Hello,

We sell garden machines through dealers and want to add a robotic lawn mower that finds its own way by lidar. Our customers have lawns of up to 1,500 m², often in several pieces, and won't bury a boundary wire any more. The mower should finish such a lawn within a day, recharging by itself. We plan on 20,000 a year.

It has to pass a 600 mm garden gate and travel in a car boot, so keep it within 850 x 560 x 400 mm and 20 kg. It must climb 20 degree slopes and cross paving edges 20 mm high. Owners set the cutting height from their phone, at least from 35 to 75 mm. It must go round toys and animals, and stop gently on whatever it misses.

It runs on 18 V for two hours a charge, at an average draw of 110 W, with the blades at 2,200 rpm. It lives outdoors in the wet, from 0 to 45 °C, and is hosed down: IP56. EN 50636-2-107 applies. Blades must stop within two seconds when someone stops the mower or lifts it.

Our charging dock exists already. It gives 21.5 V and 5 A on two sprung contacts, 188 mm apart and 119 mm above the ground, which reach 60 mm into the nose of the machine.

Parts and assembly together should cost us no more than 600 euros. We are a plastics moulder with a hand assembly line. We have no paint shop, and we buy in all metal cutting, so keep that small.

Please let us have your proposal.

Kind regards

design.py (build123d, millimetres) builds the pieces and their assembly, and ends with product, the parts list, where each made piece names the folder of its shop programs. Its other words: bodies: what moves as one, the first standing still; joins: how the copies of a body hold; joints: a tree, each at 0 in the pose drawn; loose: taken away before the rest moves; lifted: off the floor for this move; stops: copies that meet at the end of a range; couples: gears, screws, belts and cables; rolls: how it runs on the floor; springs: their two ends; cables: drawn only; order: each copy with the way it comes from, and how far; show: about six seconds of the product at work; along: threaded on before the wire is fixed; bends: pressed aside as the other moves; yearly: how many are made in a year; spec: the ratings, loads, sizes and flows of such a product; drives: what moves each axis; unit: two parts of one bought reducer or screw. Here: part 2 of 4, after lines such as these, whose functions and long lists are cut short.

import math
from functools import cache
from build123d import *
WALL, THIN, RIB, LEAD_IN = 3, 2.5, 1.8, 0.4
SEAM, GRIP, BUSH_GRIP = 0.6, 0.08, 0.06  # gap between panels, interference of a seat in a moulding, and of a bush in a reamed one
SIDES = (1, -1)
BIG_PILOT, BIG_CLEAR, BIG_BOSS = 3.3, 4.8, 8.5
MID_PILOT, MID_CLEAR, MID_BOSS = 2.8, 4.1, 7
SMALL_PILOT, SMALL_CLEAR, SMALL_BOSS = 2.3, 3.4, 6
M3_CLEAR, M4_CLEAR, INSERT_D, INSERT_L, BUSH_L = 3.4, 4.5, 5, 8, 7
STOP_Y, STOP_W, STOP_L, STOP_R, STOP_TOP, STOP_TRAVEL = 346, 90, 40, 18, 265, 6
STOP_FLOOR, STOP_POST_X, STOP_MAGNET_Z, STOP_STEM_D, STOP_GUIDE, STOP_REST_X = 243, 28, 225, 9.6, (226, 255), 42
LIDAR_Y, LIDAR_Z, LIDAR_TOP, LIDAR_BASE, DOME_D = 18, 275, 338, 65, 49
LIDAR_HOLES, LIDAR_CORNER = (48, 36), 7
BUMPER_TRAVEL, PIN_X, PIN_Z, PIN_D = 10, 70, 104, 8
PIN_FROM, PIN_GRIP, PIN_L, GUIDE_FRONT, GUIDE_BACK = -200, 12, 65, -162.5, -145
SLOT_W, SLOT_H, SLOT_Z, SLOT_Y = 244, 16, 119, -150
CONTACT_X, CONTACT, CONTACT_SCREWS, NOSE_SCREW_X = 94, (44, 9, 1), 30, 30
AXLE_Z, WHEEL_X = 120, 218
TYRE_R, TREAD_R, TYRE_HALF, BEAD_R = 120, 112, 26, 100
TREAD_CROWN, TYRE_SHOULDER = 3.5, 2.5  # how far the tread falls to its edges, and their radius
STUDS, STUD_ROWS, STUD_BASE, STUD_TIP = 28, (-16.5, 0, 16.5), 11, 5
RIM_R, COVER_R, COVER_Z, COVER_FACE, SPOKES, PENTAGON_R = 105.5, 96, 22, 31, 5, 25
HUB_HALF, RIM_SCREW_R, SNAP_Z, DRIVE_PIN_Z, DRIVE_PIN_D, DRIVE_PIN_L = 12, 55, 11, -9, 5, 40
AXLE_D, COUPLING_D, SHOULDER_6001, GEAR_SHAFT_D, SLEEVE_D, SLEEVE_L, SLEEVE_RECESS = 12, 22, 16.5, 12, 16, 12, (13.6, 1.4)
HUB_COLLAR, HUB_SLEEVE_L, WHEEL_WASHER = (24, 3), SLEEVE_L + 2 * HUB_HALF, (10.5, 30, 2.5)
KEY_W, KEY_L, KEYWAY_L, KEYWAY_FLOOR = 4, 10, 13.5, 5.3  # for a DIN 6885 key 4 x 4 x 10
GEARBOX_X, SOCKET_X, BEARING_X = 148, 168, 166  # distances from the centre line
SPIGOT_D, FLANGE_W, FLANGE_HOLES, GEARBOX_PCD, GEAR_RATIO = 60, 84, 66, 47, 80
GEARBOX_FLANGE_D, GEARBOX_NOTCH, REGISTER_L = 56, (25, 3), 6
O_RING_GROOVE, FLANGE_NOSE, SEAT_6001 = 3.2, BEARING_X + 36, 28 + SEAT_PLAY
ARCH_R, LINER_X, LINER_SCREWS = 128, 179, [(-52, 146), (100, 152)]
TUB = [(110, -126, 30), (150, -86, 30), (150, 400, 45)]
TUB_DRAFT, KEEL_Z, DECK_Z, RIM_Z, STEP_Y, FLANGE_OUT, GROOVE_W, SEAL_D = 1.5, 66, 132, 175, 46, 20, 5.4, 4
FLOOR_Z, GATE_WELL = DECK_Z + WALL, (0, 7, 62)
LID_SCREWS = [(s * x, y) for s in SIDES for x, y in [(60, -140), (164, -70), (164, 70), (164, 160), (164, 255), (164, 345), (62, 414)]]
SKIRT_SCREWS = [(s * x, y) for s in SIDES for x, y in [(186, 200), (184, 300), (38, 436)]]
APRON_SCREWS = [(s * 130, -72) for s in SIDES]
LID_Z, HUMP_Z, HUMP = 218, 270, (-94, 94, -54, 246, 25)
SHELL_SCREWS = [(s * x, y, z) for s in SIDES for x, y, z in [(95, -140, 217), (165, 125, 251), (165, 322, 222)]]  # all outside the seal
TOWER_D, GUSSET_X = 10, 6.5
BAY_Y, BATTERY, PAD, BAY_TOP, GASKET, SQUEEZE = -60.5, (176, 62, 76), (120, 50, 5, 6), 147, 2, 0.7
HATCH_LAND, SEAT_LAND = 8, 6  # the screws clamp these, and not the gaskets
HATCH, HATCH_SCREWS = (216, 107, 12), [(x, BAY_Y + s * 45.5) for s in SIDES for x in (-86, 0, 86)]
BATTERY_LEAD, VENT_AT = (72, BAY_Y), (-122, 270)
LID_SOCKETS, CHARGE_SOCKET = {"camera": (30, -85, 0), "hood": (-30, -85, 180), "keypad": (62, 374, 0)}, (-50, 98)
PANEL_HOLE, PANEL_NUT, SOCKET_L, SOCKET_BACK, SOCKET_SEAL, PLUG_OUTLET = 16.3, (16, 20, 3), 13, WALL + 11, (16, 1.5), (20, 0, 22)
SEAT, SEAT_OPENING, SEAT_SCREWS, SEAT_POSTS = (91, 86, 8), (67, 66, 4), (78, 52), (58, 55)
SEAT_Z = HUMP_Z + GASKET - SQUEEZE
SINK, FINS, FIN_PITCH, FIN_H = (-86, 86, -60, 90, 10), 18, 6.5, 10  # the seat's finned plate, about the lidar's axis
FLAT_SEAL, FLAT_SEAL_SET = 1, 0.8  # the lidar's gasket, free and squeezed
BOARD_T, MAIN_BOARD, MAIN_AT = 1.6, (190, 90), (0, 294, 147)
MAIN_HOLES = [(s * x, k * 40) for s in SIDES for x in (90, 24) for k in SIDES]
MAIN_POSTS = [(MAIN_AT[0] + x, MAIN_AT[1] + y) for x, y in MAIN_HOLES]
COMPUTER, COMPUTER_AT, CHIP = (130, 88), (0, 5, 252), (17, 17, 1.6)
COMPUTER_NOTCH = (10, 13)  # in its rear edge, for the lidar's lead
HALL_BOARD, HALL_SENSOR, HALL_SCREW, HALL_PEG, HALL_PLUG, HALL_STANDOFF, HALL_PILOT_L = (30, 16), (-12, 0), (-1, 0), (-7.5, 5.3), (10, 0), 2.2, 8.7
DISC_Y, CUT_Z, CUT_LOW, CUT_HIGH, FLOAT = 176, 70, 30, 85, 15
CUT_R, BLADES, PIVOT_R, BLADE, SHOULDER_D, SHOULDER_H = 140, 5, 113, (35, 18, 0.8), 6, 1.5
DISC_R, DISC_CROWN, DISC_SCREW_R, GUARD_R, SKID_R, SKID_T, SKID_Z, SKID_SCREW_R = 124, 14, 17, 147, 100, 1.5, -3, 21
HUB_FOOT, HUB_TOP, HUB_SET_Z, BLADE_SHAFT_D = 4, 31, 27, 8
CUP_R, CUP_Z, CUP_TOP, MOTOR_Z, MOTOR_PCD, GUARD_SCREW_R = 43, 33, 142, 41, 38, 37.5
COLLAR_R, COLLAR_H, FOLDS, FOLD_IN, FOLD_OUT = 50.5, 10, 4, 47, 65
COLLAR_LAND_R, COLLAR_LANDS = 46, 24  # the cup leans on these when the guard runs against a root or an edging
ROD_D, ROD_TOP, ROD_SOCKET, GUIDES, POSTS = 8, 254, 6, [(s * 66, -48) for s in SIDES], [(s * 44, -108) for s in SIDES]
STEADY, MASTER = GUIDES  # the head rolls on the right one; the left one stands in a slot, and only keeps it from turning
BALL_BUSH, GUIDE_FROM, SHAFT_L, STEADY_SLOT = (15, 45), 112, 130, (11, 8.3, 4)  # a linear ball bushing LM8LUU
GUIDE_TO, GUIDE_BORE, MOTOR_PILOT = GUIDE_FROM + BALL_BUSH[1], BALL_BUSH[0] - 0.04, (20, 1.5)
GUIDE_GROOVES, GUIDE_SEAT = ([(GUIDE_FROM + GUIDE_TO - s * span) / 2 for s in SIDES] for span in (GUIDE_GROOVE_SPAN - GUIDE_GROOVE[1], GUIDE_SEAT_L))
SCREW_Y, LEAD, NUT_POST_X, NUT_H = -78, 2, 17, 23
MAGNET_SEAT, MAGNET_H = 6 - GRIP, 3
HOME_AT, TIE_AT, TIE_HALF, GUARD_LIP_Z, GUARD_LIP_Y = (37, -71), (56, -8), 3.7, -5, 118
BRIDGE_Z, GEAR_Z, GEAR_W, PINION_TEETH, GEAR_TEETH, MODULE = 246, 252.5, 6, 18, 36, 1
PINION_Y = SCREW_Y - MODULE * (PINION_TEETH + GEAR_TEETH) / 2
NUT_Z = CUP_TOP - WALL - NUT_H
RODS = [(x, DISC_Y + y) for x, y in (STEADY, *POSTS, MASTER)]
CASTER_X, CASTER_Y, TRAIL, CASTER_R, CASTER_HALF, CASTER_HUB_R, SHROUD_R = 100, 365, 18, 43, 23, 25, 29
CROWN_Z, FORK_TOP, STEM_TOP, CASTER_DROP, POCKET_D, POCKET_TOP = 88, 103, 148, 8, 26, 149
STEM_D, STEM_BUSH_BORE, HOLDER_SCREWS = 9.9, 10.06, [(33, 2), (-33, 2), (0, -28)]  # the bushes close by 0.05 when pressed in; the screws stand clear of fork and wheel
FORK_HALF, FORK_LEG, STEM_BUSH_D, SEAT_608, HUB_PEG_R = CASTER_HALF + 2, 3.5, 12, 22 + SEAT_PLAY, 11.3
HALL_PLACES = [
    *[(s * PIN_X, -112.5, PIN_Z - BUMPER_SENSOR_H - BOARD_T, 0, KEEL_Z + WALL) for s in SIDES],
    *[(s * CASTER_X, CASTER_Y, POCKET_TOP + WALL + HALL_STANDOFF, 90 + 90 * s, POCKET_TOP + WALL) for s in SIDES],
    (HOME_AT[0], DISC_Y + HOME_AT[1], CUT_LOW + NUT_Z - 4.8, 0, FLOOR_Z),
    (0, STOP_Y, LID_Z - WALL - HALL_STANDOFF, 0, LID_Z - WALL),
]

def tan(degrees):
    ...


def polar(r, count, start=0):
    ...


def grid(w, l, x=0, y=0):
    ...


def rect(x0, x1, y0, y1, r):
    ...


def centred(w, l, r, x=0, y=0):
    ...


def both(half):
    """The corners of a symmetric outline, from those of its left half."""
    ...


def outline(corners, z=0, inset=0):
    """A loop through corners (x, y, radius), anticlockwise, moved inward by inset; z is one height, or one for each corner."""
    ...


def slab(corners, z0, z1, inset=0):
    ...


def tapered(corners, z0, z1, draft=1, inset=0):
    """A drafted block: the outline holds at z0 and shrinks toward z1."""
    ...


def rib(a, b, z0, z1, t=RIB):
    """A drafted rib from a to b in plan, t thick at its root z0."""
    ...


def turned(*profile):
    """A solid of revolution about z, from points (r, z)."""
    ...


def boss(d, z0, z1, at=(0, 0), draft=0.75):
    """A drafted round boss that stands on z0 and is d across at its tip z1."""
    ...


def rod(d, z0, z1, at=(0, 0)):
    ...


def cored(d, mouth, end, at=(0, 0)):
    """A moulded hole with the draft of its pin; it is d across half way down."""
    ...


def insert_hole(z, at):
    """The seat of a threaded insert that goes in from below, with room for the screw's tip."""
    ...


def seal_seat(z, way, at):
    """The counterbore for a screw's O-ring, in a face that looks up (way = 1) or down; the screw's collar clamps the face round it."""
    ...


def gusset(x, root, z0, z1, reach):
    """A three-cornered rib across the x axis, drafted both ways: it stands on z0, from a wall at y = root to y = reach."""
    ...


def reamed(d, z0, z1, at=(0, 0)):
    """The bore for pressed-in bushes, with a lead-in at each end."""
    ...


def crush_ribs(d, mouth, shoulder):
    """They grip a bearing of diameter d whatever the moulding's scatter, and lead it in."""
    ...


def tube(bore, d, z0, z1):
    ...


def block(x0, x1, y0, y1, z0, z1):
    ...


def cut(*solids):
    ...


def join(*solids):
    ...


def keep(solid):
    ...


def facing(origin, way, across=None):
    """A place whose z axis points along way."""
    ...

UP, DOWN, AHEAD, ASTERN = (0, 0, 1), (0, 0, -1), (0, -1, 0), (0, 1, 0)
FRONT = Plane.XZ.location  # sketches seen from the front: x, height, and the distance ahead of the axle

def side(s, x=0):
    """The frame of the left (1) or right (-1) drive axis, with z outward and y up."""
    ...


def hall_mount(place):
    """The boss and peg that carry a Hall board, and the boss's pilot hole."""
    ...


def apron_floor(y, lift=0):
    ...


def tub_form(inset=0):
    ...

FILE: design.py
def socket_bores(s):
    """The holes of one side that run along the axle."""
    mouth = SOCKET_X - O_RING_GROOVE
    liner = [(s * y, z - AXLE_Z) for y, z in LINER_SCREWS]
    return [side(s) * turned((0, 140), (SPIGOT_D / 2 + 0.15, 140), (SPIGOT_D / 2 + 0.4, mouth), (SPIGOT_D / 2 + 2, mouth), (SPIGOT_D / 2 + 2, 170), (0, 170)),
            *[side(s) * cored(BIG_PILOT, 170, 150, at) for at in grid(FLANGE_HOLES, FLANGE_HOLES) + liner]]


def tub_side(z):
    """How far the outside of the tub's flank lies from the centre line."""
    return TUB[1][0] - (RIM_Z - z) * tan(TUB_DRAFT)


def outward(x, y):
    """The frame of a place on the flange: its origin lies on the tub's edge, and its y axis points away from the wall."""
    if TUB[0][1] < y < TUB[2][1]:
        return Pos(math.copysign(TUB[1][0], x), y) * Rot(0, 0, -math.copysign(90, x))
    return Pos(x, TUB[0][1]) * Rot(0, 0, 180) if y < 0 else Pos(x, TUB[2][1])


def holder_screws():
    return [(s * CASTER_X + x, CASTER_Y + y) for s in SIDES for x, y in HOLDER_SCREWS]


def make_tub():
    edge, flange_z, keel_top = both(TUB), RIM_Z - 2 * WALL, KEEL_Z + WALL
    halls = [hall_mount(place) for place in HALL_PLACES[:-1]]
    lift_y = DISC_Y + SCREW_Y
    with BuildPart() as tub:
        join(tub_form())
        # Flange with the seal's groove, screw pads, a gusset on each side of each screw, and the skirt's ears
        join(slab(edge, flange_z, flange_z + WALL, -FLANGE_OUT))
        join(tapered(edge, flange_z + 1, RIM_Z, 2, -GROOVE_W - 2.2).cut(tapered(edge, flange_z, RIM_Z + 1, -2, 0.15 - GROOVE_W)))
        join(*[boss(BIG_BOSS, flange_z + 1, RIM_Z, at) for at in LID_SCREWS],
             *[slab(rect(x - 9, x + 9, y - 24, y + 9, 8) if y > TUB[2][1] else centred(36, 18, 8, x - math.copysign(9, x), y), flange_z, flange_z + WALL) for x, y in SKIRT_SCREWS])
        join(*[boss(BIG_BOSS, flange_z + 1, flange_z + 16.5, at) for at in SKIRT_SCREWS], *[outward(*at) * gusset(s * GUSSET_X, -3, flange_z + 1, flange_z - 34, FLANGE_OUT - 0.5) for at in LID_SCREWS for s in SIDES])
        # Sockets of the wheel drives, bosses of liners and apron
        for s in SIDES:
            corners = grid(FLANGE_HOLES, FLANGE_HOLES)
            join(side(s) * boss(SPIGOT_D + 8, 146, SOCKET_X), *[side(s) * boss(BIG_BOSS, 146, SOCKET_X, at) for at in corners + [(s * y, z - AXLE_Z) for y, z in LINER_SCREWS]],
                 *[side(s) * rib((x * 0.68, y * 0.68), (x * 0.95, y * 0.95), 146, SOCKET_X - 1, 2.6) for x, y in corners],
                 FRONT * boss(BIG_BOSS, 122, -SLOT_Y - WALL, (s * NOSE_SCREW_X, SLOT_Z)))
        cut(tub_form(WALL))
        # Bosses, sockets and ribs on the two floors
        join(*[boss(10, KEEL_Z + 1, KEEL_Z + 12.5, at) for at in HATCH_SCREWS], *[boss(BIG_BOSS, KEEL_Z + 1, KEEL_Z + 13, at) for at in APRON_SCREWS],
             *[boss(BIG_BOSS, KEEL_Z + 1, apron_floor(y, WALL) + 0.02, (x, y)) for x, y in APRON_SCREWS],
             *[boss(MID_BOSS, DECK_Z + 1, DECK_Z + 13, at) for at in holder_screws()], *[boss(SMALL_BOSS, DECK_Z + 1, MAIN_AT[2], at) for at in MAIN_POSTS],
             *[boss(ROD_D + 5, DECK_Z + 1, FLOOR_Z + ROD_SOCKET, at) for at in RODS], boss(12, DECK_Z + 1, FLOOR_Z + ROD_SOCKET, (0, lift_y)),
             *[boss(4, DECK_Z + 1, CUT_LOW + NUT_Z, (s * (NUT_POST_X - 5.5), lift_y)) for s in SIDES],
             boss(2 * COLLAR_R, DECK_Z + 1, FLOOR_Z + COLLAR_H, (0, DISC_Y)), *[solid for solids, _ in halls for solid in solids])
        join(*[rib((s * 68, y), (s * 147.5, y), DECK_Z + 1, FLOOR_Z + ROD_SOCKET - 1) for s in SIDES for y in (RODS[0][1], 176, 232)], rib((-147.5, 345), (-124, 345), DECK_Z + 1, FLOOR_Z + 7),
             rib((124, 345), (147.5, 345), DECK_Z + 1, FLOOR_Z + 7), *[rib((x, 244), (x, 397.5), DECK_Z + 1, FLOOR_Z + 6) for x in (-50, 0, 50)],
             *[rib((s * 93.5, -45), (s * 145.5, -45), KEEL_Z + 1, keel_top + 9) for s in SIDES], *[rib((0, lift_y), at, DECK_Z + 1, FLOOR_Z + ROD_SOCKET - 1, 2.4) for at in RODS])
        cut(*socket_bores(1), *socket_bores(-1), Plane.YZ * rod(PANEL_HOLE, 140, 155, CHARGE_SOCKET), *[FRONT * cored(BIG_PILOT, 150, 126, (s * NOSE_SCREW_X, SLOT_Z)) for s in SIDES])
        cut(*[rod(BIG_CLEAR, flange_z - 1, RIM_Z + 1, at) for at in LID_SCREWS], *[cored(BIG_PILOT, flange_z - 1, flange_z + 14.2, at) for at in SKIRT_SCREWS],
            *[insert_hole(KEEL_Z, at) for at in HATCH_SCREWS], *[cored(BIG_PILOT, 60, KEEL_Z + 10.5, at) for at in APRON_SCREWS],
            *[cored(MID_PILOT, DECK_Z - 1, DECK_Z + 11, at) for at in holder_screws()], *[cored(SMALL_PILOT, MAIN_AT[2] + 1, FLOOR_Z, at) for at in MAIN_POSTS],
            *[Pos(*at) * turned((0, DECK_Z - 1), (M4_CLEAR / 2, DECK_Z - 1), (M4_CLEAR / 2, FLOOR_Z), (ROD_D / 2 + 0.05, FLOOR_Z), (ROD_D / 2 + 0.05, FLOOR_Z + ROD_SOCKET - 0.6),
                                (ROD_D / 2 + 0.6, FLOOR_Z + ROD_SOCKET), (0, FLOOR_Z + ROD_SOCKET)) for at in RODS],
            *[seal_seat(DECK_Z, -1, at) for at in RODS], *[outward(x, y) * slab(rect(-5.5, 5.5, 9, 30, 5), flange_z - 1, RIM_Z) for x, y, _ in SHELL_SCREWS],
            rod(7 - GRIP, FLOOR_Z, FLOOR_Z + 10, (0, lift_y)), boss(2 * (COLLAR_R - THIN), DECK_Z - 1, FLOOR_Z + COLLAR_H + 1, (0, DISC_Y)),
            rod(16, BAY_TOP - 1, BAY_TOP + 5, BATTERY_LEAD), rod(12.3, DECK_Z - 1, FLOOR_Z + 1, VENT_AT), *[hole for _, hole in halls])
        join(*[Pos(0, DISC_Y) * Rot(0, 0, k * 360 / COLLAR_LANDS) * rib((COLLAR_LAND_R, 0), (COLLAR_R - THIN / 2, 0), FLOOR_Z + COLLAR_H, FLOOR_Z) for k in range(COLLAR_LANDS)])
    return tub.part


@cache
def lid_form(inset=0):
    with BuildPart() as form:
        join(tapered(both(TUB), RIM_Z - inset, LID_Z - inset, 3, 3.6 + inset - inset * tan(3)))
        fall = [(-80, 150, 0), (270, 150, 0), (270, HUMP_Z - 20 - inset, 0), (165, HUMP_Z - inset, 0), (-80, HUMP_Z - inset, 0)]
        join(tapered(rect(*HUMP), LID_Z - 10, HUMP_Z + 5, 3, inset - 0.5) & Plane.YZ * slab(fall, -120, 120))
        join(*[boss(10 - 2 * inset, LID_Z - 10, STOP_FLOOR - WALL - inset, (s * STOP_REST_X, STOP_Y), 3) for s in SIDES])  # the stop button's well rests on these
    return form.part


def shell_towers(inset=0):
    """The hollow towers on the flange that carry the shell; inset gives the room in them."""
    return [boss(TOWER_D + 2 * (THIN - inset), RIM_Z - inset, z - inset * WALL / THIN, (x, y), 0.75) for x, y, z in SHELL_SCREWS]


def make_lid():
    edge = both(TUB)
    mount, pilot = hall_mount(HALL_PLACES[-1])
    with BuildPart() as lid:
        join(lid_form(), slab(edge, RIM_Z, RIM_Z + WALL, -FLANGE_OUT), *shell_towers())
        join(*[outward(*at) * gusset(0, -7, RIM_Z + 1, LID_Z - 1, FLANGE_OUT - 1) for at in LID_SCREWS], *[outward(x, y) * rib((0, -7.5), (0, 9), RIM_Z + 1, LID_Z - 5, 2.6) for x, y, _ in SHELL_SCREWS])
        cut(lid_form(WALL), *shell_towers(THIN))
        join(tapered(edge, RIM_Z + 1, RIM_Z - 4, 4, 3.4).cut(tapered(edge, RIM_Z + 2, RIM_Z - 5, -2, 5.8)))  # the lip that locates it in the tub
        join(*[boss(BIG_BOSS, RIM_Z + 1, RIM_Z + 13.5, at) for at in LID_SCREWS], *mount)
        cut(*[cored(BIG_PILOT, RIM_Z - 1, RIM_Z + 11.2, at) for at in LID_SCREWS], pilot, *[rod(BIG_CLEAR, z - 5, z + 1, (x, y)) for x, y, z in SHELL_SCREWS],
            slab(centred(*SEAT_OPENING, y=LIDAR_Y), HUMP_Z - 5, HUMP_Z + 1), *[rod(M3_CLEAR + 0.4, HUMP_Z - 5, HUMP_Z + 1, at) for at in grid(*SEAT_SCREWS, y=LIDAR_Y)],
            *[rod(PANEL_HOLE, LID_Z - 5, LID_Z + 1, (x, y)) for x, y, _ in LID_SOCKETS.values()])
    return lid.part


def make_hatch():
    """The battery's door, with the comb that lifts the grass; z = 0 is its sealing face."""
    with BuildPart() as hatch:
        join(tapered(centred(*HATCH), 0, -WALL, 1))
        join(*[Plane.YZ * Pos(0, 0, x) * Solid.make_loft([outline([(-34, -1, 0), (-18, -10, 0), (36, -10, 0), (38, -1, 0)], z) for z in (-0.9, 0.9)], ruled=True)
               & tapered(centred(2, 90, 0, x), 0, -11, 2) for x in range(-96, 97, 24)])
        join(*[rib((x, -24), (x, 24), -1, 2.2) for x in (-70, -35, 0, 35, 70)])
        join(*[boss(HATCH_LAND, -1, GASKET - SQUEEZE, (x, y - BAY_Y)) for x, y in HATCH_SCREWS])
        pack = centred(*BATTERY[:2], 6)
        join(tapered(pack, -1, 9, 1, -2.2).cut(tapered(pack, -2, 10, -1, -0.1)))  # the frame that locates the battery
        cut(*[rod(M4_CLEAR, -5, 2, (x, y - BAY_Y)) for x, y in HATCH_SCREWS])
    return hatch.part


def make_hatch_gasket():
    with BuildPart() as gasket:
        with BuildSketch():
            RectangleRounded(*HATCH)
            RectangleRounded(BATTERY[0] + 8, BATTERY[1] + 7, 6, mode=Mode.SUBTRACT)
            with Locations([(x, y - BAY_Y) for x, y in HATCH_SCREWS]):
                Circle(HATCH_LAND / 2 + 0.2, mode=Mode.SUBTRACT)
        extrude(amount=GASKET)
    return gasket.part


def make_battery_pad():
    with BuildPart() as pad:
        with BuildSketch():
            RectangleRounded(*PAD[:3])
        extrude(amount=PAD[3])
    return pad.part


def make_seat_gasket():
    with BuildPart() as gasket:
        with BuildSketch():
            RectangleRounded(*SEAT)
            RectangleRounded(*SEAT_OPENING, mode=Mode.SUBTRACT)
            with GridLocations(*SEAT_SCREWS, 2, 2):
                Circle(SEAT_LAND / 2 + 0.2, mode=Mode.SUBTRACT)
        extrude(amount=GASKET)
    return gasket.part


SEAT_T = LIDAR_Z - FLAT_SEAL_SET - SEAT_Z
SEAT_POST_Z = COMPUTER_AT[2] + BOARD_T - SEAT_Z
SEAT_PAD_Z = SEAT_POST_Z + CHIP[2] + 1.5
SEAT_THREADS = [*[(x, y, HUMP_Z - SEAT_Z) for x, y in grid(*SEAT_SCREWS)], *[(x, y, SEAT_POST_Z) for x, y in grid(*SEAT_POSTS)]]
SEAT_THREAD_L = 8
LIDAR_LEAD, LIDAR_SLOT = (0, 23), (16, 7, 2)  # it passes the lead's plug


def make_lidar_gasket():
    with BuildPart() as gasket:
        with BuildSketch():
            RectangleRounded(LIDAR_BASE, LIDAR_BASE, LIDAR_CORNER)
            with GridLocations(*LIDAR_HOLES, 2, 2):
                Circle(M3_CLEAR / 2, mode=Mode.SUBTRACT)
            with Locations(LIDAR_LEAD):
                RectangleRounded(*LIDAR_SLOT, mode=Mode.SUBTRACT)
        extrude(amount=FLAT_SEAL)
    return gasket.part


def make_lidar_seat():
    """It carries the lidar, shuts the lid, and gives the heat of lidar and processor to the air that rises under the shell; z = 0 is its sealing face."""
    with BuildPart() as seat:
        join(tapered(rect(*SINK), 0, SEAT_T, 1.5))
        join(*[boss(6.5, 1, 10, at, 2) for at in grid(*SEAT_SCREWS)], *[boss(SEAT_LAND, 1, z, (x, y), 1.5) for x, y, z in SEAT_THREADS], tapered(centred(22, 22, 3), SEAT_PAD_Z - 1.2, 1, -3),
             *[boss(SEAT_LAND, 1, HUMP_Z - SEAT_Z, (s * 60, 81), 1.5) for s in SIDES])
        for y in [k * FIN_PITCH - SEAT_SCREWS[1] / 2 for k in range(FINS)]:
            start, end = LIDAR_BASE / 2 + 3 if y < LIDAR_BASE / 2 + 3 else 11, SINK[1] - 4
            join(*[tapered(centred(end - start, 1.6, 0, s * (start + end) / 2, y), SEAT_T + FIN_H, 1, -2) for s in SIDES])
        cut(tapered(centred(15, 15, 2), SEAT_PAD_Z + 3.5, SEAT_T + 1, -3), tapered(centred(*CHIP[:2], 0), SEAT_PAD_Z, SEAT_PAD_Z - 2, -5, -0.15), slab(centred(*LIDAR_SLOT, *LIDAR_LEAD), -1, 5),
            *[rod(M3_CLEAR, -1, 5, at) for at in grid(*LIDAR_HOLES)])
        cut(*[rod(3, z - 1, z + SEAT_THREAD_L + 1, (x, y)) for x, y, z in SEAT_THREADS])
    return seat.part


def bare_board(size, holes, notch=None):
    with BuildPart() as board:
        with BuildSketch():
            RectangleRounded(*size, 2)
            if notch:
                with Locations((0, size[1] / 2)):
                    SlotOverall(2 * notch[1], notch[0], rotation=90, mode=Mode.SUBTRACT)
            for at, d in holes:
                with Locations(at):
                    Circle(d / 2, mode=Mode.SUBTRACT)
        extrude(amount=BOARD_T)
    return board.part


COMPUTER_HOLES = grid(*SEAT_POSTS, y=LIDAR_Y - COMPUTER_AT[1])


def make_main_board():
    return bare_board(MAIN_BOARD, [(at, 3.2) for at in MAIN_HOLES])


def make_computing_board():
    return bare_board(COMPUTER, [(at, 3.2) for at in COMPUTER_HOLES], COMPUTER_NOTCH)


def make_hall_board():
    return bare_board(HALL_BOARD, [(HALL_SCREW, 3.2), (HALL_PEG, 2.2)])


def make_bumper_board():
    """The Hall board's outline, for an upright sensor."""
    return make_hall_board()


def make_stop_board():
    """The Hall board's outline, for two sensors side by side."""
    return make_hall_board()


# Drive wheels

def make_tyre():
    fall = lambda z: TREAD_CROWN * (z / TYRE_HALF) ** 2
    with BuildPart() as tyre:
        with BuildSketch(Plane.XZ) as section:
            with BuildLine():
                edge = TREAD_R - fall(TYRE_HALF)
                Polyline((edge, TYRE_HALF), (BEAD_R - 0.2, TYRE_HALF), (BEAD_R - 0.2, -TYRE_HALF), (edge, -TYRE_HALF))
                Spline((edge, -TYRE_HALF), (TREAD_R, 0), (edge, TYRE_HALF))
            make_face()
            fillet(section.vertices().group_by(Axis.X)[-1], TYRE_SHOULDER)
        revolve(axis=Axis.Z)
        studs, high = [], TYRE_R - TREAD_R
        for row, z in enumerate(STUD_ROWS):
            tip, flare = TYRE_R - 0.04 - 1.5 * fall(z), (STUD_BASE - STUD_TIP) / 2 / high
            stud = turned((0, tip - high - 1.5), (STUD_BASE / 2 + 1.5 * flare, tip - high - 1.5), (STUD_TIP / 2 + 0.8 * flare, tip - 0.8), (STUD_TIP / 2 - 0.5, tip), (0, tip))
            studs += [Rot(0, 0, (k + (row + 1) % 2 / 2) * 360 / STUDS - 90) * Pos(0, 0, z) * Rot(0, 90, 0) * stud for k in range(STUDS)]
        join(*studs)
        cut(*[Rot(0, 0, a) * block(BEAD_R - 2, BEAD_R + 3, -1.6, 1.6, -30, 30) for a in spoke_angles(54)])  # keyways
    return tyre.part


def spoke_angles(first):
    return [first + k * 360 / SPOKES for k in range(SPOKES)]


def snap_notches():
    return [Rot(0, 0, a) * tapered(rect(COVER_R - 3.5, BEAD_R + 1, -7, 7, 0), -1, SNAP_Z, 2) for a in spoke_angles(90)]


def make_rim_half():
    """Two of these, back to back, clamp the tyre; z = 0 is the wheel's middle."""
    inner, lip, bore, hub = BEAD_R - WALL, TYRE_HALF + THIN, SLEEVE_D / 2 + 0.05, HUB_COLLAR[0] / 2
    with BuildPart() as rim:
        join(turned((bore, 0), (BEAD_R - 0.3, 0), (BEAD_R, TYRE_HALF), (RIM_R, TYRE_HALF), (RIM_R, lip - 0.8), (RIM_R - 0.8, lip), (RIM_R - 4, lip), (inner + 0.3, lip - 1.5),
                    (inner - 0.1, WALL), (hub + 0.3, WALL), (hub, HUB_HALF), (bore + LEAD_IN, HUB_HALF), (bore, HUB_HALF - LEAD_IN)))
        # Ribs, rests of the cover, tyre keys, screw bosses and the drive pin's pocket
        for a in spoke_angles(54):
            join(Rot(0, 0, a) * rib((19, 0), (inner + 1, 0), 1, HUB_HALF - 1, 2.2), Rot(0, 0, a) * rib((COVER_R - 5, 0), (inner + 1, 0), 1, COVER_Z, 2.6),
                 Rot(0, 0, a) * rib((inner + 2, 0), (BEAD_R + 2.8, 0), TYRE_HALF + 1, 0, 3))
        join(tapered(centred(DRIVE_PIN_D + 6.4, DRIVE_PIN_L + 7, 2), 1, HUB_HALF).cut(rod(SLEEVE_D + 2, 0, 13)), *[rib((-12, s * 15.6), (12, s * 15.6), 1, HUB_HALF - 1.5, 2.6) for s in SIDES],
             *[boss(MID_BOSS, 1, 13, at) for at in polar(RIM_SCREW_R, SPOKES, 36)])
        cut(tapered(centred(DRIVE_PIN_D + 0.1, DRIVE_PIN_L + 1, 0), WALL + 1, HUB_HALF + 1, -0.6), *[cored(MID_PILOT, 14, -1, at) for at in polar(RIM_SCREW_R, SPOKES, 36)],
            *[rod(MID_CLEAR, -1, 4, at) for at in polar(RIM_SCREW_R, SPOKES)], *snap_notches())
    return rim.part


def snap_legs():
    """Five hooks that catch under the rim's notches and let go on 45 degrees"""
    r, catch = COVER_R, BEAD_R - WALL + 0.6
    hook = turned((r - 2.1, COVER_Z + 1), (r - 1.7, SNAP_Z - 5), (r - 0.4, SNAP_Z - 5), (catch, SNAP_Z - 1.4), (catch, SNAP_Z - 0.7), (r + 0.15, SNAP_Z + 0.75), (r - 0.05, COVER_Z + 1))
    return [Rot(0, 0, a) * (hook & tapered(rect(80, 110, -6.3, 6.3, 0), COVER_Z + 2, 0, 0.6)) for a in spoke_angles(90)]


PANEL = [(-11.5, 25, 1), (11.5, 25, 1), (45.5, 71.8, 1), (27, 81, 30), (5, 85, 1), (-29, 50, 1)]
SPUR = [(-28, 49.5, 0), (-24, 53.5, 0), (-43, 73.5, 0), (-45.5, 71.8, 0)]  # it carries each panel's edge on to the rim


def cover_form(inset=0):
    face = COVER_FACE - inset
    with BuildPart() as form:
        join(turned((0, COVER_Z - inset), (COVER_R - inset, COVER_Z - inset), (COVER_R - 0.1 - inset, COVER_Z + 2.5 - inset * 0.4), (COVER_R - 7 - inset * 0.4, face), (0, face)))
        join(*[Rot(0, 0, a) * tapered(PANEL, face - 0.5, face + 3.4, 12, inset * 0.7) for a in spoke_angles(0)],
             tapered([(x, y, 2) for x, y in polar(PENTAGON_R, SPOKES, -90)], face - 0.5, face + 4.8, 14, inset * 0.7))
    return form.part


def make_wheel_cover():
    with BuildPart() as cover:
        join(cover_form())
        cut(cover_form(THIN))
        join(*snap_legs(), *[Rot(0, 0, a) * tapered(SPUR, COVER_FACE - 0.5, COVER_FACE + 2, 12) for a in spoke_angles(0)])
        plate, top = [(x, y, 2) for x, y in polar(PENTAGON_R - 6, SPOKES, -90)], COVER_FACE + 4.8
        cut(tapered(plate, top - 0.7, top + 1, -14, -1.4).cut(tapered(plate, top - 1, top + 2, 14)))  # the seam round the middle plate
    return cover.part


def inner_cover_form(inset=0):
    face = TYRE_HALF + 1 - inset
    return turned((0, COVER_Z - inset), (COVER_R - inset, COVER_Z - inset), (COVER_R - 0.1 - inset, face - 1.5 + inset * 0.6), (COVER_R - 2 - inset * 0.4, face), (0, face))


def make_inner_cover():
    with BuildPart() as cover:
        join(inner_cover_form())
        cut(inner_cover_form(THIN), rod(44, 0, 40))
        join(*snap_legs())
    return cover.part


# Wheel drives, with z the distance from the centre line

def make_motor_flange():
    """Its spigot centres the gearbox by the rim of its flange, and four keys take the torque in that flange's notches."""
    plate, nose, inner_end, seat = SOCKET_X + WALL, FLANGE_NOSE, BEARING_X + 8, SEAT_6001 / 2
    mouth, register, key = GEARBOX_X - REGISTER_L, GEARBOX_FLANGE_D / 2 + 0.05, rect(GEARBOX_NOTCH[0] + 0.3, 29, 0.04 - GEARBOX_NOTCH[1] / 2, GEARBOX_NOTCH[1] / 2 - 0.04, 0)
    with BuildPart() as flange:
        join(tapered(centred(FLANGE_W, FLANGE_W, 9), SOCKET_X, plate, 1), boss(35.6, SOCKET_X + 1, nose), boss(34, SOCKET_X + 1, BEARING_X),
             turned((SPIGOT_D / 2 + 0.02, SOCKET_X + 1), (SPIGOT_D / 2 - 0.24, mouth + LEAD_IN), (SPIGOT_D / 2 - 0.24 - LEAD_IN, mouth), (register + 0.06 + LEAD_IN, mouth),
                    (register + 0.06, mouth + LEAD_IN), (register, GEARBOX_X), (SPIGOT_D / 2 - 2.7, GEARBOX_X), (SPIGOT_D / 2 - 3, SOCKET_X + 1)))
        join(*[boss(9.6, SOCKET_X + 1, GEARBOX_X, at) for at in polar(GEARBOX_PCD / 2, 4, 45)], *[Rot(0, 0, a) * rib((15.5, 0), (38, 0), plate - 1, plate + 6, 2.4) for a in (0, 90, 180, 270)],
             *[Rot(0, 0, a) * tapered(key, GEARBOX_X, z, draft) for a in (0, 90, 180, 270) for z, draft in ((SOCKET_X + 1, -0.55), (mouth + 1, 0.55))])
        cut(turned((0, BEARING_X - 1), (14.5, BEARING_X - 1), (14.5, BEARING_X), (seat, BEARING_X + 0.5), (seat, inner_end), (13.1, inner_end), (13.25, inner_end + SLEEVE_L),
                   (seat, inner_end + SLEEVE_L), (seat, nose - 8.4), (14.4, nose - 8), (14.85, nose - 8), (15, nose - 0.6), (15.6, nose), (0, nose)),
            *[hole for at in polar(GEARBOX_PCD / 2, 4, 45) for hole in (cored(M4_CLEAR + 0.2, GEARBOX_X - 1, plate + 1, at), seal_seat(plate, 1, at))],
            *[rod(BIG_CLEAR, SOCKET_X - 1, plate + 1, at) for at in grid(FLANGE_HOLES, FLANGE_HOLES)])
        join(*crush_ribs(28, BEARING_X, inner_end), *crush_ribs(28, nose - 8, inner_end + SLEEVE_L))
    return flange.part


AXLE_FROM, COUPLING_TO, AXLE_STEP, AXLE_END, AXLE_BORE_L = GEARBOX_X + 2, BEARING_X - 2, WHEEL_X + HUB_HALF - 1, WHEEL_X + 28, 12


def make_axle():
    r = AXLE_D / 2
    with BuildPart() as axle:
        join(turned((0, AXLE_FROM), (COUPLING_D / 2 - 0.5, AXLE_FROM), (COUPLING_D / 2, AXLE_FROM + 0.5), (COUPLING_D / 2, COUPLING_TO), (SHOULDER_6001 / 2, COUPLING_TO),
                    (SHOULDER_6001 / 2, BEARING_X), (r, BEARING_X), (r, AXLE_STEP - 0.6), (r - 0.6, AXLE_STEP), (5, AXLE_STEP), (5, AXLE_END - 1), (4, AXLE_END), (0, AXLE_END)))
        cut(rod(GEAR_SHAFT_D, AXLE_FROM - 1, AXLE_FROM + AXLE_BORE_L), facing((0, 0, WHEEL_X + DRIVE_PIN_Z), (0, 1, 0)) * rod(DRIVE_PIN_D, -10, 10))
        with BuildSketch(Plane.ZX.offset(KEYWAY_FLOOR)):
            with Locations((AXLE_FROM, 0)):
                SlotOverall(2 * KEYWAY_L, KEY_W)
        extrude(amount=COUPLING_D / 2, mode=Mode.SUBTRACT)
    return axle.part


def make_axle_sleeve():
    with BuildPart() as sleeve:
        with BuildSketch():
            Circle(SLEEVE_D / 2)
        extrude(amount=SLEEVE_L)
        chamfer(sleeve.edges().filter_by(GeomType.CIRCLE), 0.4)
        Hole(AXLE_D / 2 + 0.05)
    return sleeve.part


SLEEVE_PIN_Z, SLEEVE_PIN_HOLE = SLEEVE_L + HUB_HALF + DRIVE_PIN_Z, DRIVE_PIN_D + 0.5


def make_hub_sleeve():
    """The seal runs on it, the wheel sits on it against its collar, and it takes the nut's whole force to the bearings."""
    with BuildPart() as sleeve:
        with BuildSketch():
            Circle(SLEEVE_D / 2)
        extrude(amount=HUB_SLEEVE_L)
        chamfer(sleeve.edges().filter_by(GeomType.CIRCLE), LEAD_IN)
        join(rod(HUB_COLLAR[0], SLEEVE_L - HUB_COLLAR[1], SLEEVE_L))
        cut(rod(AXLE_D + 0.1, -1, HUB_SLEEVE_L + 1), facing((0, 0, SLEEVE_PIN_Z), (0, 1, 0)) * rod(SLEEVE_PIN_HOLE, -10, 10))
        cut(rod(SLEEVE_RECESS[0], -1, SLEEVE_RECESS[1]))  # for an O-ring 12 x 1
    return sleeve.part


def make_wheel_gearmotor():
    with BuildPart() as case:
        join(turned((4, 31), (19, 31), (21, 33), (21, 90), (20, 90), (20, 94), (21, 94), (21, GEARBOX_X - 8), (GEARBOX_FLANGE_D / 2, GEARBOX_X - 8), (GEARBOX_FLANGE_D / 2, GEARBOX_X),
                    (GEAR_SHAFT_D / 2 + 0.05, GEARBOX_X), (GEAR_SHAFT_D / 2 + 0.05, 136), (16.5, 136), (16.5, 96), (2.55, 96), (2.55, 86), (12.5, 86), (12.5, 40), (2.55, 40), (2.55, 34), (0, 34), (0, 31)))
        cut(*[rod(4, GEARBOX_X - 9, GEARBOX_X + 1, at) for at in polar(GEARBOX_PCD / 2, 4, 45)],
            *[Rot(0, 0, a) * block(GEARBOX_NOTCH[0], 30, -GEARBOX_NOTCH[1] / 2, GEARBOX_NOTCH[1] / 2, GEARBOX_X - 9, GEARBOX_X + 1) for a in (0, 90, 180, 270)])
    return case.part


def make_wheel_rotor():
    with BuildPart() as rotor:
        join(turned((0, 34.5), (2.5, 34.5), (2.5, 40.3), (12, 40.3), (12, 85.7), (2.5, 85.7), (2.5, 97), (5, 97), (5, 105), (0, 105)))
    return rotor.part


def make_wheel_output():
    r, end = GEAR_SHAFT_D / 2 - 0.015, AXLE_FROM + AXLE_BORE_L - 1
    with BuildPart() as output:
        join(turned((0, 105.3), (16, 105.3), (16, 135.8), (r, 135.8), (r, end - 0.5), (r - 0.5, end), (0, end)))
        join(block(0.01 - KEY_W / 2, KEY_W / 2 - 0.01, 3, r + 1.5, end - KEY_L, end))
    return output.part


# Casters, about their swivel axis

def fork_leg():
    """Each leg ends in a round shroud that hides the hub."""
    front, rear, foot = TRAIL - SHROUD_R, TRAIL + SHROUD_R, CASTER_R - SHROUD_R
    return [(front - 1.2, CROWN_Z + WALL, 1), (front + 0.4, foot, SHROUD_R - 0.5), (rear - 0.4, foot, SHROUD_R - 0.5), (rear + 1.2, CROWN_Z + WALL, 1)]

def make_caster_fork():
    top, out = CROWN_Z + WALL, FORK_HALF + FORK_LEG
    with BuildPart() as fork:
        join(Plane.YZ * slab(fork_leg(), -40, 40))
        keep(FRONT * slab([(-out - 0.2, 10, 0), (-FORK_HALF - 0.35, 10, 0), (-FORK_HALF + 0.45, CROWN_Z, 0), (FORK_HALF - 0.45, CROWN_Z, 0), (FORK_HALF + 0.35, 10, 0), (out + 0.2, 10, 0),
                           (out - 0.6, top - 1.5, 0), (out - 2, top + 0.01, 0), (-out + 2, top + 0.01, 0), (-out + 0.6, top - 1.5, 0)], -60, 60))
        join(boss(17, CROWN_Z + 1, FORK_TOP), *[rib((0, 0), end, CROWN_Z + 1, FORK_TOP - 5, 2.4) for end in ((24, 0), (-24, 0), (0, 38))])
        cut(rod(STEM_D - GRIP, CROWN_Z - 1, FORK_TOP + 1), Plane.YZ * rod(8.1, -40, 40, (TRAIL, CASTER_R)))
    return fork.part


STEM_GROOVE_Z = DECK_Z + 1 + CASTER_DROP


def make_caster_stem():
    r = STEM_D / 2
    with BuildPart() as stem:
        join(turned((0, CROWN_Z), (r - 0.6, CROWN_Z), (r, CROWN_Z + 0.6), (r, STEM_GROOVE_Z), (4, STEM_GROOVE_Z), (4, STEM_GROOVE_Z + 1.05), (r, STEM_GROOVE_Z + 1.05), (r, STEM_TOP - 0.6),
                    (r - 0.6, STEM_TOP), (3.05, STEM_TOP), (3.05, STEM_TOP - 3), (0, STEM_TOP - 3)))
    return stem.part


def make_caster_holder():
    foot = FORK_TOP + 1
    with BuildPart() as holder:
        join(tapered(both([(6, -35, 6), (40, -4, 6), (40, 8, 6), (12, 22, 8)]), DECK_Z, DECK_Z - WALL, 1), boss(18, DECK_Z - 1, foot), tube(POCKET_D - 4, POCKET_D + 0.2, DECK_Z - 1, DECK_Z + 2.5))
        join(*[Rot(0, 0, a) * (rib((7.5, 0), (19, 0), DECK_Z - 1, foot + 2, 2.6) & boss(19, DECK_Z, foot, draft=20)) for a in (0, 90, 180, 270)])
        cut(reamed(STEM_BUSH_D, foot, DECK_Z), *[rod(MID_CLEAR, DECK_Z - 4, DECK_Z + 1, at) for at in HOLDER_SCREWS])
    return holder.part


def make_caster_hub():
    """Half of a caster wheel's hub; z = 0 is the wheel's middle."""
    r, w = CASTER_HUB_R, CASTER_HALF
    with BuildPart() as hub:
        join(turned((9.6, 0), (13, 0), (13.3, w - THIN), (r - THIN - 0.2, w - THIN), (r - THIN + 0.1, 0), (r - 0.25, 0), (r, w - THIN), (r + 3, w - THIN), (r + 2.95, w - 0.3), (r + 2.6, w),
                    (11.5, w), (SEAT_608 / 2, w - LEAD_IN), (SEAT_608 / 2, w - 7), (9.8, w - 7)))
        join(*crush_ribs(22, w, w - 7))
        join(*[boss(1.6, 1, -2, at) for at in polar(HUB_PEG_R, 2, 45)])  # pegs that locate the other half
        cut(*[rod(1.8, -1, 2.5, at) for at in polar(HUB_PEG_R, 2, 135)])
    return hub.part


def make_caster_tyre():
    bead, lip, w = CASTER_HUB_R - 0.25, CASTER_HUB_R + 3.6, CASTER_HALF
    with BuildPart() as tyre:
        with BuildSketch(Plane.XZ):
            with BuildLine():
                Polyline((lip, w), (lip, w - THIN), (bead, w - THIN), (bead, THIN - w), (lip, THIN - w), (lip, -w))
                ThreePointArc((lip, -w), (CASTER_R, 0), (lip, w))
            make_face()
        revolve(axis=Axis.Z)
    return tyre.part


# Cutter and lift, about the disc's axis

def make_motor_cup():
    under, taper, register = CUP_TOP - WALL, (CUP_TOP - CUP_Z) * tan(1), MOTOR_PILOT[0] / 2 + 0.05
    deck = both([(27, SCREW_Y - 11, 8), (STEADY[0] + 12, STEADY[1] - 6, 9), (42, 56, 40)])
    with BuildPart() as cup:
        # Seal and motor are centred in one boss
        join(turned((7, CUP_Z), (CUP_R - 1, CUP_Z), (CUP_R, CUP_Z + 1), (CUP_R + taper, CUP_TOP), (CUP_R + taper - WALL, CUP_TOP), (CUP_R - WALL, CUP_Z + WALL), (12.5, CUP_Z + WALL), (12.4, MOTOR_Z - 0.2),
                    (register + 0.3, MOTOR_Z - 0.2), (register, MOTOR_Z - 0.5), (register, CUP_Z + 6.2), (9, CUP_Z + 6.2), (9, CUP_Z + 2), (7, CUP_Z + 2)))
        join(slab(deck, under, CUP_TOP).cut(rod(2 * CUP_R + 2, under - 1, CUP_TOP + 1)),
             turned((COLLAR_R + 0.15, under + 1), (COLLAR_R, under - COLLAR_H), (COLLAR_R - 2.2, under - COLLAR_H), (COLLAR_R - 2.4, under + 1)))
        # A rim carries the head's weight from the nut to the guides; it is open behind, for the clamp's ear
        join(tapered(deck, under, under - 9, 0.75).cut(tapered(deck, under + 1, under - 10, -0.75, 2.6), tapered(rect(-70, 70, 20, 70, 0), under + 1, under - 10, -1)))
        join(*[boss(BALL_BUSH[0] + 6, under + 1, z, MASTER) for z in GUIDE_SEAT], tapered(centred(STEADY_SLOT[0] + 7, STEADY_SLOT[1] + 6, 7, *STEADY), under + 1, under - 8, 0.75),
             *[boss(9, CUP_Z + 1, MOTOR_Z, at) for at in polar(MOTOR_PCD / 2, 4)], *[boss(MID_BOSS, CUP_Z + 1, CUP_Z + 13, at) for at in polar(GUARD_SCREW_R, 4, 45)])
        cut(reamed(GUIDE_BORE, *GUIDE_SEAT, MASTER), tapered(centred(*STEADY_SLOT, *STEADY), under - 9, CUP_TOP + 1, -0.55),
            *[hole for at in polar(MOTOR_PCD / 2, 4) for hole in (cored(M4_CLEAR, MOTOR_Z + 1, CUP_Z - 1, at), seal_seat(CUP_Z, -1, at))],
            *[cored(MID_PILOT, CUP_Z - 1, CUP_Z + 11, at) for at in polar(GUARD_SCREW_R, 4, 45)], rod(9.5, under - 1, CUP_TOP + 1, (0, SCREW_Y)),
            *[rod(MID_BOSS + 1.3, under - 1, CUP_TOP + 1, (s * NUT_POST_X, SCREW_Y)) for s in SIDES],
            *[slab(centred(3.2, 1.6, 0.4, TIE_AT[0], TIE_AT[1] + s * (TIE_HALF + 0.7)), under - 1, CUP_TOP + 1) for s in SIDES])
    return cup.part


BELLOWS_H, BELLOWS_WALL = CUT_Z + CUP_TOP - WALL - FLOOR_Z, 1.2


def bellows_line(out=0):
    """The bellows' inner face, or with out its outer one, as (r, z)."""
    pitch = (BELLOWS_H - 2 * COLLAR_H) / FOLDS
    folds = [((FOLD_OUT if k % 2 else FOLD_IN) + out * 2.2, COLLAR_H + k * pitch / 2) for k in range(1, 2 * FOLDS)]
    cuff = COLLAR_R + out * 1.25
    return [(cuff, 0), (cuff, COLLAR_H - out * 0.6), *folds, (cuff, BELLOWS_H - COLLAR_H + out * 0.6), (cuff, BELLOWS_H)]


def make_bellows():
    with BuildPart() as bellows:
        with BuildSketch(Plane.XZ):
            Polygon(*bellows_line(BELLOWS_WALL), *bellows_line()[::-1], align=None)
        revolve(axis=Axis.Z)
    return bellows.part


def guard_form(inset=0):
    return turned((0, 2 - inset), (GUARD_R - inset, 2 - inset), (GUARD_R - 1 - inset, 14 - inset * 0.4), (GUARD_R - 10 - inset * 0.4, 23 - inset), (68 - inset * 0.2, 23 - inset),
                  (CUP_R + 0.5 - inset * 0.2, CUP_Z - inset), (0, CUP_Z - inset))


def make_guard():
    with BuildPart() as guard:
        join(guard_form())
        cut(guard_form(WALL))
        join(*[Rot(0, 0, a) * rib((58, 0), (GUARD_R - 12, 0), 22, 27.5) & rod(2 * GUARD_R, 22.5, 28) for a in range(15, 360, 30)])
        # Side lips reach below the blades
        lip = turned((GUARD_R - WALL, 2), (GUARD_R - WALL + 0.2, GUARD_LIP_Z), (GUARD_R - 0.2, GUARD_LIP_Z), (GUARD_R, 2))
        join(lip & tapered(centred(2 * GUARD_R + 20, 2 * GUARD_LIP_Y, 0), 3, GUARD_LIP_Z - 1, 30))
        cut(rod(54, 25, 40), *[rod(MID_CLEAR, 25, 40, at) for at in polar(GUARD_SCREW_R, 4, 45)])
    return guard.part


def make_blade_disc():
    z = SHOULDER_H
    with BuildPart() as disc:
        join(turned((6.05, DISC_CROWN), (45, DISC_CROWN), (SKID_R, z), (DISC_R, z), (DISC_R - 0.5, z + WALL), (SKID_R + 0.3, z + WALL), (45.3, DISC_CROWN + WALL), (6.05, DISC_CROWN + WALL)))
        join(*[boss(10, z + 1, z + INSERT_L + 3.5, at) for at in polar(PIVOT_R, BLADES)])
        cut(*[insert_hole(z, at) for at in polar(PIVOT_R, BLADES)], *[rod(M4_CLEAR, 10, 20, at) for at in polar(DISC_SCREW_R, 3, 30)])
    return disc.part


HUB_FLANGE_D, HUB_FLANGE_T, HUB_PILOT_D, HUB_COLLAR_D = 44, 7, 12, 18


def make_blade_hub():
    seat = DISC_CROWN + WALL
    with BuildPart() as hub:
        join(turned((BLADE_SHAFT_D / 2, HUB_FOOT), (HUB_PILOT_D / 2 - 0.5, HUB_FOOT), (HUB_PILOT_D / 2, HUB_FOOT + 0.5), (HUB_PILOT_D / 2, seat), (HUB_FLANGE_D / 2, seat),
                    (HUB_FLANGE_D / 2, seat + HUB_FLANGE_T), (HUB_COLLAR_D / 2, seat + HUB_FLANGE_T), (HUB_COLLAR_D / 2, HUB_TOP - 0.5), (HUB_COLLAR_D / 2 - 0.5, HUB_TOP), (BLADE_SHAFT_D / 2, HUB_TOP)))
        cut(*[rod(4, seat - 1, seat + HUB_FLANGE_T + 1, at) for at in polar(DISC_SCREW_R, 3, 30)], facing((0, 0, HUB_SET_Z), (0, 1, 0)) * rod(4, 0, 10))
    return hub.part


BLADE_TIP = round(math.sqrt(CUT_R ** 2 - (BLADE[1] / 2) ** 2) - PIVOT_R, 1)
BLADE_HOLE, BLADE_BEVEL = SHOULDER_D + 0.4, 20


def make_blade():
    length, width, t = BLADE
    with BuildPart() as blade:
        with BuildSketch():
            with Locations((BLADE_TIP - length / 2, 0)):
                RectangleRounded(length, width, 0.8)
            Circle(BLADE_HOLE / 2, mode=Mode.SUBTRACT)
        extrude(amount=t)
        edge = width / 2
        keep(Plane.YZ * slab([(-edge, 0, 0), (edge, 0, 0), (edge - 1 / tan(BLADE_BEVEL), 1, 0), (-edge + 1 / tan(BLADE_BEVEL), 1, 0)], -20, 40))
    return blade.part


BLADE_SCREW_HEAD, BLADE_SCREW_L, BLADE_SCREW_SOCKET, BLADE_SCREW_NECK = (11, 2.8), 8, (3, 2), (3.1, 0.9)


def make_blade_screw():
    """A shoulder screw; z = 0 is the face of the head that the blade lies on."""
    (d, h), (neck, relief), end = BLADE_SCREW_HEAD, BLADE_SCREW_NECK, SHOULDER_H + BLADE_SCREW_L
    with BuildPart() as screw:
        join(turned((0, -h), (d / 2 - 1.5, -h), (d / 2, -h + 1.5), (d / 2, 0), (SHOULDER_D / 2, 0), (SHOULDER_D / 2, SHOULDER_H), (neck / 2, SHOULDER_H),
                    (neck / 2, SHOULDER_H + relief), (2, SHOULDER_H + relief), (2, end), (0, end)))
        with BuildSketch(Plane.XY.offset(-h)):
            RegularPolygon(BLADE_SCREW_SOCKET[0] / 2, 6, major_radius=False)
        extrude(amount=BLADE_SCREW_SOCKET[1], mode=Mode.SUBTRACT)
    return screw.part


SKID_BORE = 19


def make_anticlog_disc():
    with BuildPart() as disc:
        with BuildSketch():
            Circle(SKID_R)
            Circle(SKID_BORE / 2, mode=Mode.SUBTRACT)
            with PolarLocations(SKID_SCREW_R, 3):
                Circle(SMALL_CLEAR / 2, mode=Mode.SUBTRACT)
        extrude(amount=SKID_T)
    return disc.part


def make_bearing_carrier():
    with BuildPart() as carrier:
        join(turned((11.5, 0), (27, 0), (26.95, THIN), (13.7, THIN), (13.5, 9), (SKID_BORE / 2, 9), (SKID_BORE / 2, 7), (SEAT_608 / 2, 7), (SEAT_608 / 2, LEAD_IN)))
        join(*crush_ribs(22, 0, 7), *[boss(SMALL_BOSS, 1, 9.5, at) for at in polar(SKID_SCREW_R, 3)])
        cut(*[cored(SMALL_PILOT, 10, -1, at) for at in polar(SKID_SCREW_R, 3)])
    return carrier.part


def make_blade_motor():
    with BuildPart() as case:
        join(turned((5.05, -MOTOR_PILOT[1]), (MOTOR_PILOT[0] / 2, -MOTOR_PILOT[1]), (MOTOR_PILOT[0] / 2, 0), (27, 0), (28.5, 1.5), (28.5, 72), (26, 75), (0, 75), (0, 72), (5.05, 72), (5.05, 64), (15.5, 64), (15.5, 14), (5.05, 14)))
        cut(*[rod(4, -1, 10, at) for at in polar(MOTOR_PCD / 2, 4)])
    return case.part


def make_blade_rotor():
    r, end = BLADE_SHAFT_D / 2, SKID_Z + 0.5
    with BuildPart() as rotor:
        join(turned((2, end), (r - 0.5, end), (r, end + 0.5), (r, HUB_TOP), (4.6, HUB_TOP), (5, HUB_TOP + 1.5), (5, MOTOR_Z + 14.2), (15, MOTOR_Z + 14.2), (15, MOTOR_Z + 63.8), (5, MOTOR_Z + 63.8),
                    (5, MOTOR_Z + 71.5), (0, MOTOR_Z + 71.5), (0, end + 13), (2, end + 13)))
        cut(block(-5, 5, 3.5, 5, HUB_SET_Z - 5, HUB_TOP - 0.5))
    return rotor.part


NUT_POST_TOP, NUT_ARM = NUT_H + WALL + FLOAT, (HOME_AT[0], HOME_AT[1] - SCREW_Y)


def make_lift_nut():
    with BuildPart() as nut:
        # The plate runs out in an arm for the home magnet
        (x, y), end, r = NUT_ARM, NUT_POST_X + 8, MAGNET_SEAT / 2
        join(tapered([(-end, -8, 6), (end, -8, 6), (x + 5.5, y - 4, 5), (x + 5.5, y + 5.5, 5), (x - 5, y + 5.5, 5), (NUT_POST_X, 8, 5), (-end, 8, 6)], 0, WALL, 1), boss(13, 1, NUT_H), boss(9.6, 1, MAGNET_H + 4, NUT_ARM),
             *[boss(MID_BOSS, 1, NUT_POST_TOP, (s * NUT_POST_X, 0), 0.55) for s in SIDES])
        cut(rod(8, -1, NUT_H + 1), Pos(*NUT_ARM) * turned((0, 0), (r + LEAD_IN, 0), (r, LEAD_IN), (r, MAGNET_H), (r - 0.1, MAGNET_H), (r - 0.1, MAGNET_H + 0.5), (0, MAGNET_H + 2.2)),
            *[Pos(s * NUT_POST_X, 0) * turned((0, -1), (2.1, -1), (1.8, NUT_POST_TOP - 14), (MID_PILOT / 2 - 0.07, NUT_POST_TOP - 14), (MID_PILOT / 2 + 0.08, NUT_POST_TOP + 1), (0, NUT_POST_TOP + 1)) for s in SIDES])
    return nut.part


HOOD_H, SHAFT_END = CUT_HIGH + FLOAT + GUIDE_TO + 1 - BRIDGE_Z, FLOOR_Z + SHAFT_L - BRIDGE_Z


def bridge_hood(inset=0):
    """The hood that the ball bushing rises into, and that steadies its shaft; inset gives the room in it."""
    return boss(BALL_BUSH[0] + 8.5 + 2 * (WALL - inset), 1 - inset, HOOD_H + WALL - inset, MASTER, 1)


def make_lift_bridge():
    edge, top, rods = both([(12, PINION_Y - 17, 10), (53, POSTS[0][1] - 9, 10), (85, STEADY[1] - 10, 12), (85, STEADY[1] + 19, 16)]), ROD_TOP - BRIDGE_Z, (STEADY, *POSTS)
    with BuildPart() as bridge:
        join(tapered(edge, 0, 7, 1))
        cut(tapered(edge, WALL, 8, -1, 2.4))
        join(*[boss(ROD_D + 5, 1, top + WALL, at) for at in rods], boss(12, 1, 5, (0, SCREW_Y)), *[rib((x, y + 5), (x, STEADY[1] + 18), 1, 7) for x, y in POSTS], rib(MASTER, STEADY, 1, 6),
             bridge_hood(), boss(ROD_D + 5, HOOD_H + 1, SHAFT_END, MASTER))
        cut(*[Pos(*at) * turned((0, -1), (ROD_D / 2 + 0.6, -1), (ROD_D / 2 + 0.6, 0), (ROD_D / 2 + 0.05, 0.6), (ROD_D / 2 + 0.05, top), (M4_CLEAR / 2, top), (M4_CLEAR / 2, top + 4), (0, top + 4)) for at in rods],
            bridge_hood(WALL), Pos(*MASTER, HOOD_H) * turned((0, -1), (ROD_D / 2 + 0.6, -1), (ROD_D / 2 + 0.6, 0), (ROD_D / 2 + 0.05, 0.6), (ROD_D / 2 + 0.05, 10), (0, 10)),
            rod(7 - GRIP, -1, 6, (0, SCREW_Y)), rod(7.2, -1, 4, (0, PINION_Y)), *[rod(M3_CLEAR, -1, 4, (s * 8.5, PINION_Y)) for s in SIDES])
    return bridge.part


ROD_L, ROD_THREAD = ROD_TOP - FLOOR_Z, 11


def make_guide_rod():
    with BuildPart() as bar:
        with BuildSketch():
            Circle(ROD_D / 2)
        extrude(amount=ROD_L)
        cut(rod(4, -1, ROD_THREAD), rod(4, ROD_L - ROD_THREAD, ROD_L + 1))
    return bar.part


def make_guide_shaft():
    r = ROD_D / 2
    with BuildPart() as shaft:
        join(turned((2, 0), (r - 0.2, 0), (r, 0.2), (r, SHAFT_L - 0.6), (r - 0.6, SHAFT_L), (0, SHAFT_L), (0, ROD_THREAD), (2, ROD_THREAD)))
    return shaft.part


def gear_face(teeth, backlash=0.12):
    """Involute teeth of 20 degrees, one of them on the x axis."""
    pitch = MODULE * teeth / 2
    base, root, tip = pitch * math.cos(math.radians(20)), pitch - 1.25 * MODULE, pitch + MODULE
    roll = lambda r: math.sqrt(max(r * r / base ** 2 - 1, 0)) - math.acos(min(base / r, 1))
    half = lambda r: (math.pi * MODULE / 2 - backlash) / (2 * pitch) + roll(pitch) - roll(r)
    at = lambda r, a: Vector(r * math.cos(a), r * math.sin(a))
    edges, step = [], 2 * math.pi / teeth
    for k in range(teeth):
        rise, fall = ([at(r, k * step + s * half(r)) for r in (root, max(base, root + 0.5), pitch, tip)] for s in (-1, 1))
        edges += [Edge.make_spline(rise), Edge.make_line(rise[-1], fall[-1]), Edge.make_spline(fall[::-1]), Edge.make_line(fall[0], at(root, (k + 1) * step - half(root)))]
    return Face(Wire(edges))


def make_lift_gear():
    with BuildPart() as gear:
        extrude(gear_face(GEAR_TEETH), GEAR_W, dir=UP)
        cut(rod(4.96 - GRIP, -1, 7).cut(block(2, 4, -3, 3, -2, 8)), turned((5.2, THIN), (14, THIN), (14.2, GEAR_W + 1), (5, GEAR_W + 1)))
    return gear.part


def make_lift_pinion():
    with BuildPart() as pinion:
        extrude(gear_face(PINION_TEETH), GEAR_W, dir=UP)
        cut(rod(4 - GRIP, -1, 7).cut(block(1.5, 3, -3, 3, -2, 8)), turned((4, THIN), (5.8, THIN), (5.9, GEAR_W + 1), (3.9, GEAR_W + 1)))
    return pinion.part


SCREW_FOOT, SCREW_THREAD_TO, GEAR_TOP = FLOOR_Z + ROD_SOCKET + 1, 234, GEAR_Z + GEAR_W


def make_lead_screw():
    with BuildPart() as screw:
        join(turned((0, FLOOR_Z + 1), (2.48, FLOOR_Z + 1), (2.48, SCREW_FOOT), (4, SCREW_FOOT), (4, BRIDGE_Z - 1.3), (2.48, BRIDGE_Z - 1.3), (2.48, GEAR_TOP),
                    (1.6, GEAR_TOP), (1.6, GEAR_TOP + 0.65), (2.48, GEAR_TOP + 0.65), (2.48, GEAR_TOP + 2), (0, GEAR_TOP + 2)))
        cut(block(2, 4, -3, 3, GEAR_Z, GEAR_TOP + 3))
    return screw.part


def make_lift_gearmotor():
    with BuildPart() as case:
        join(turned((0, -62), (12, -62), (12, -22), (12.5, -22), (12.5, 0), (3.5, 0), (3.5, 2.5), (2.03, 2.5), (2.03, -6), (5, -6), (5, -10), (0, -10)))
        cut(*[rod(3, -6.5, 1, (s * 8.5, 0)) for s in SIDES])
    return case.part


def make_lift_output():
    with BuildPart() as output:
        join(turned((0, -9.9), (4.8, -9.9), (4.8, -6.1), (2, -6.1), (2, GEAR_TOP + 2.5 - BRIDGE_Z), (0, GEAR_TOP + 2.5 - BRIDGE_Z)))
        cut(block(1.5, 3, -3, 3, GEAR_Z - BRIDGE_Z, 20))
    return output.part


PIN_GROOVE, PIN_CLIP, PIN_POCKET = GUIDE_BACK - PIN_FROM, (7, 14, 0.9), (6.1, 6)


def make_bumper_pin():
    r = PIN_D / 2
    with BuildPart() as pin:
        join(turned((0, 0), (r - 0.5, 0), (r, 0.5), (r, PIN_L - 0.3), (r - 0.3, PIN_L), (0, PIN_L)))
        cut(tube(PIN_CLIP[0], PIN_D + 1, PIN_GROOVE, PIN_GROOVE + PIN_CLIP[2] + 0.05), rod(PIN_POCKET[0], PIN_L - PIN_POCKET[1], PIN_L + 1))
    return pin.part


# Springs: wire, outside diameter, active coils, free length, fitted length
BUMPER_SPRING = (0.8, 10.5, 8, 34, GUIDE_FRONT - PIN_FROM - PIN_GRIP)
RELIEF_SPRING = (0.6, 10, 14, 45, NUT_H - WALL)
STOP_SPRING = (1, 16.5, 5, 34, STOP_TOP - THIN - STOP_FLOOR)


def coil(wire, outer, coils, free, fitted):
    with BuildPart() as spring:
        join(tube(outer - 2 * wire, outer, 0, fitted))
    return spring.part


def make_bumper_spring():
    return coil(*BUMPER_SPRING)


def make_relief_spring():
    return coil(*RELIEF_SPRING)


def make_stop_spring():
    return coil(*STOP_SPRING)


# Bought parts

@cache
def make_screw(d, length):
    """A pan head screw with a cross recess: metric for whole sizes, else thread-forming."""
    head, h, point = {3: (5.6, 2.4, 0.4), 4: (8, 3.1, 0.5), 2.9: (5.5, 2.4, 2.3), 3.5: (6.6, 2.9, 2.8), 4.2: (8, 3.5, 3.4)}[d]
    with BuildPart() as screw:
        join(turned((0, -length), (d / 2 - min(point, 0.4 * d), -length), (d / 2, point - length), (d / 2, 0), (head / 2, 0), (head / 2, h / 2), (head / 3.1, h), (0, h)))
        cut(*[Rot(0, 0, a) * block(-d / 2, d / 2, -d / 9, d / 9, h * 0.4, h + 1) for a in (0, 90)])
    return screw.part
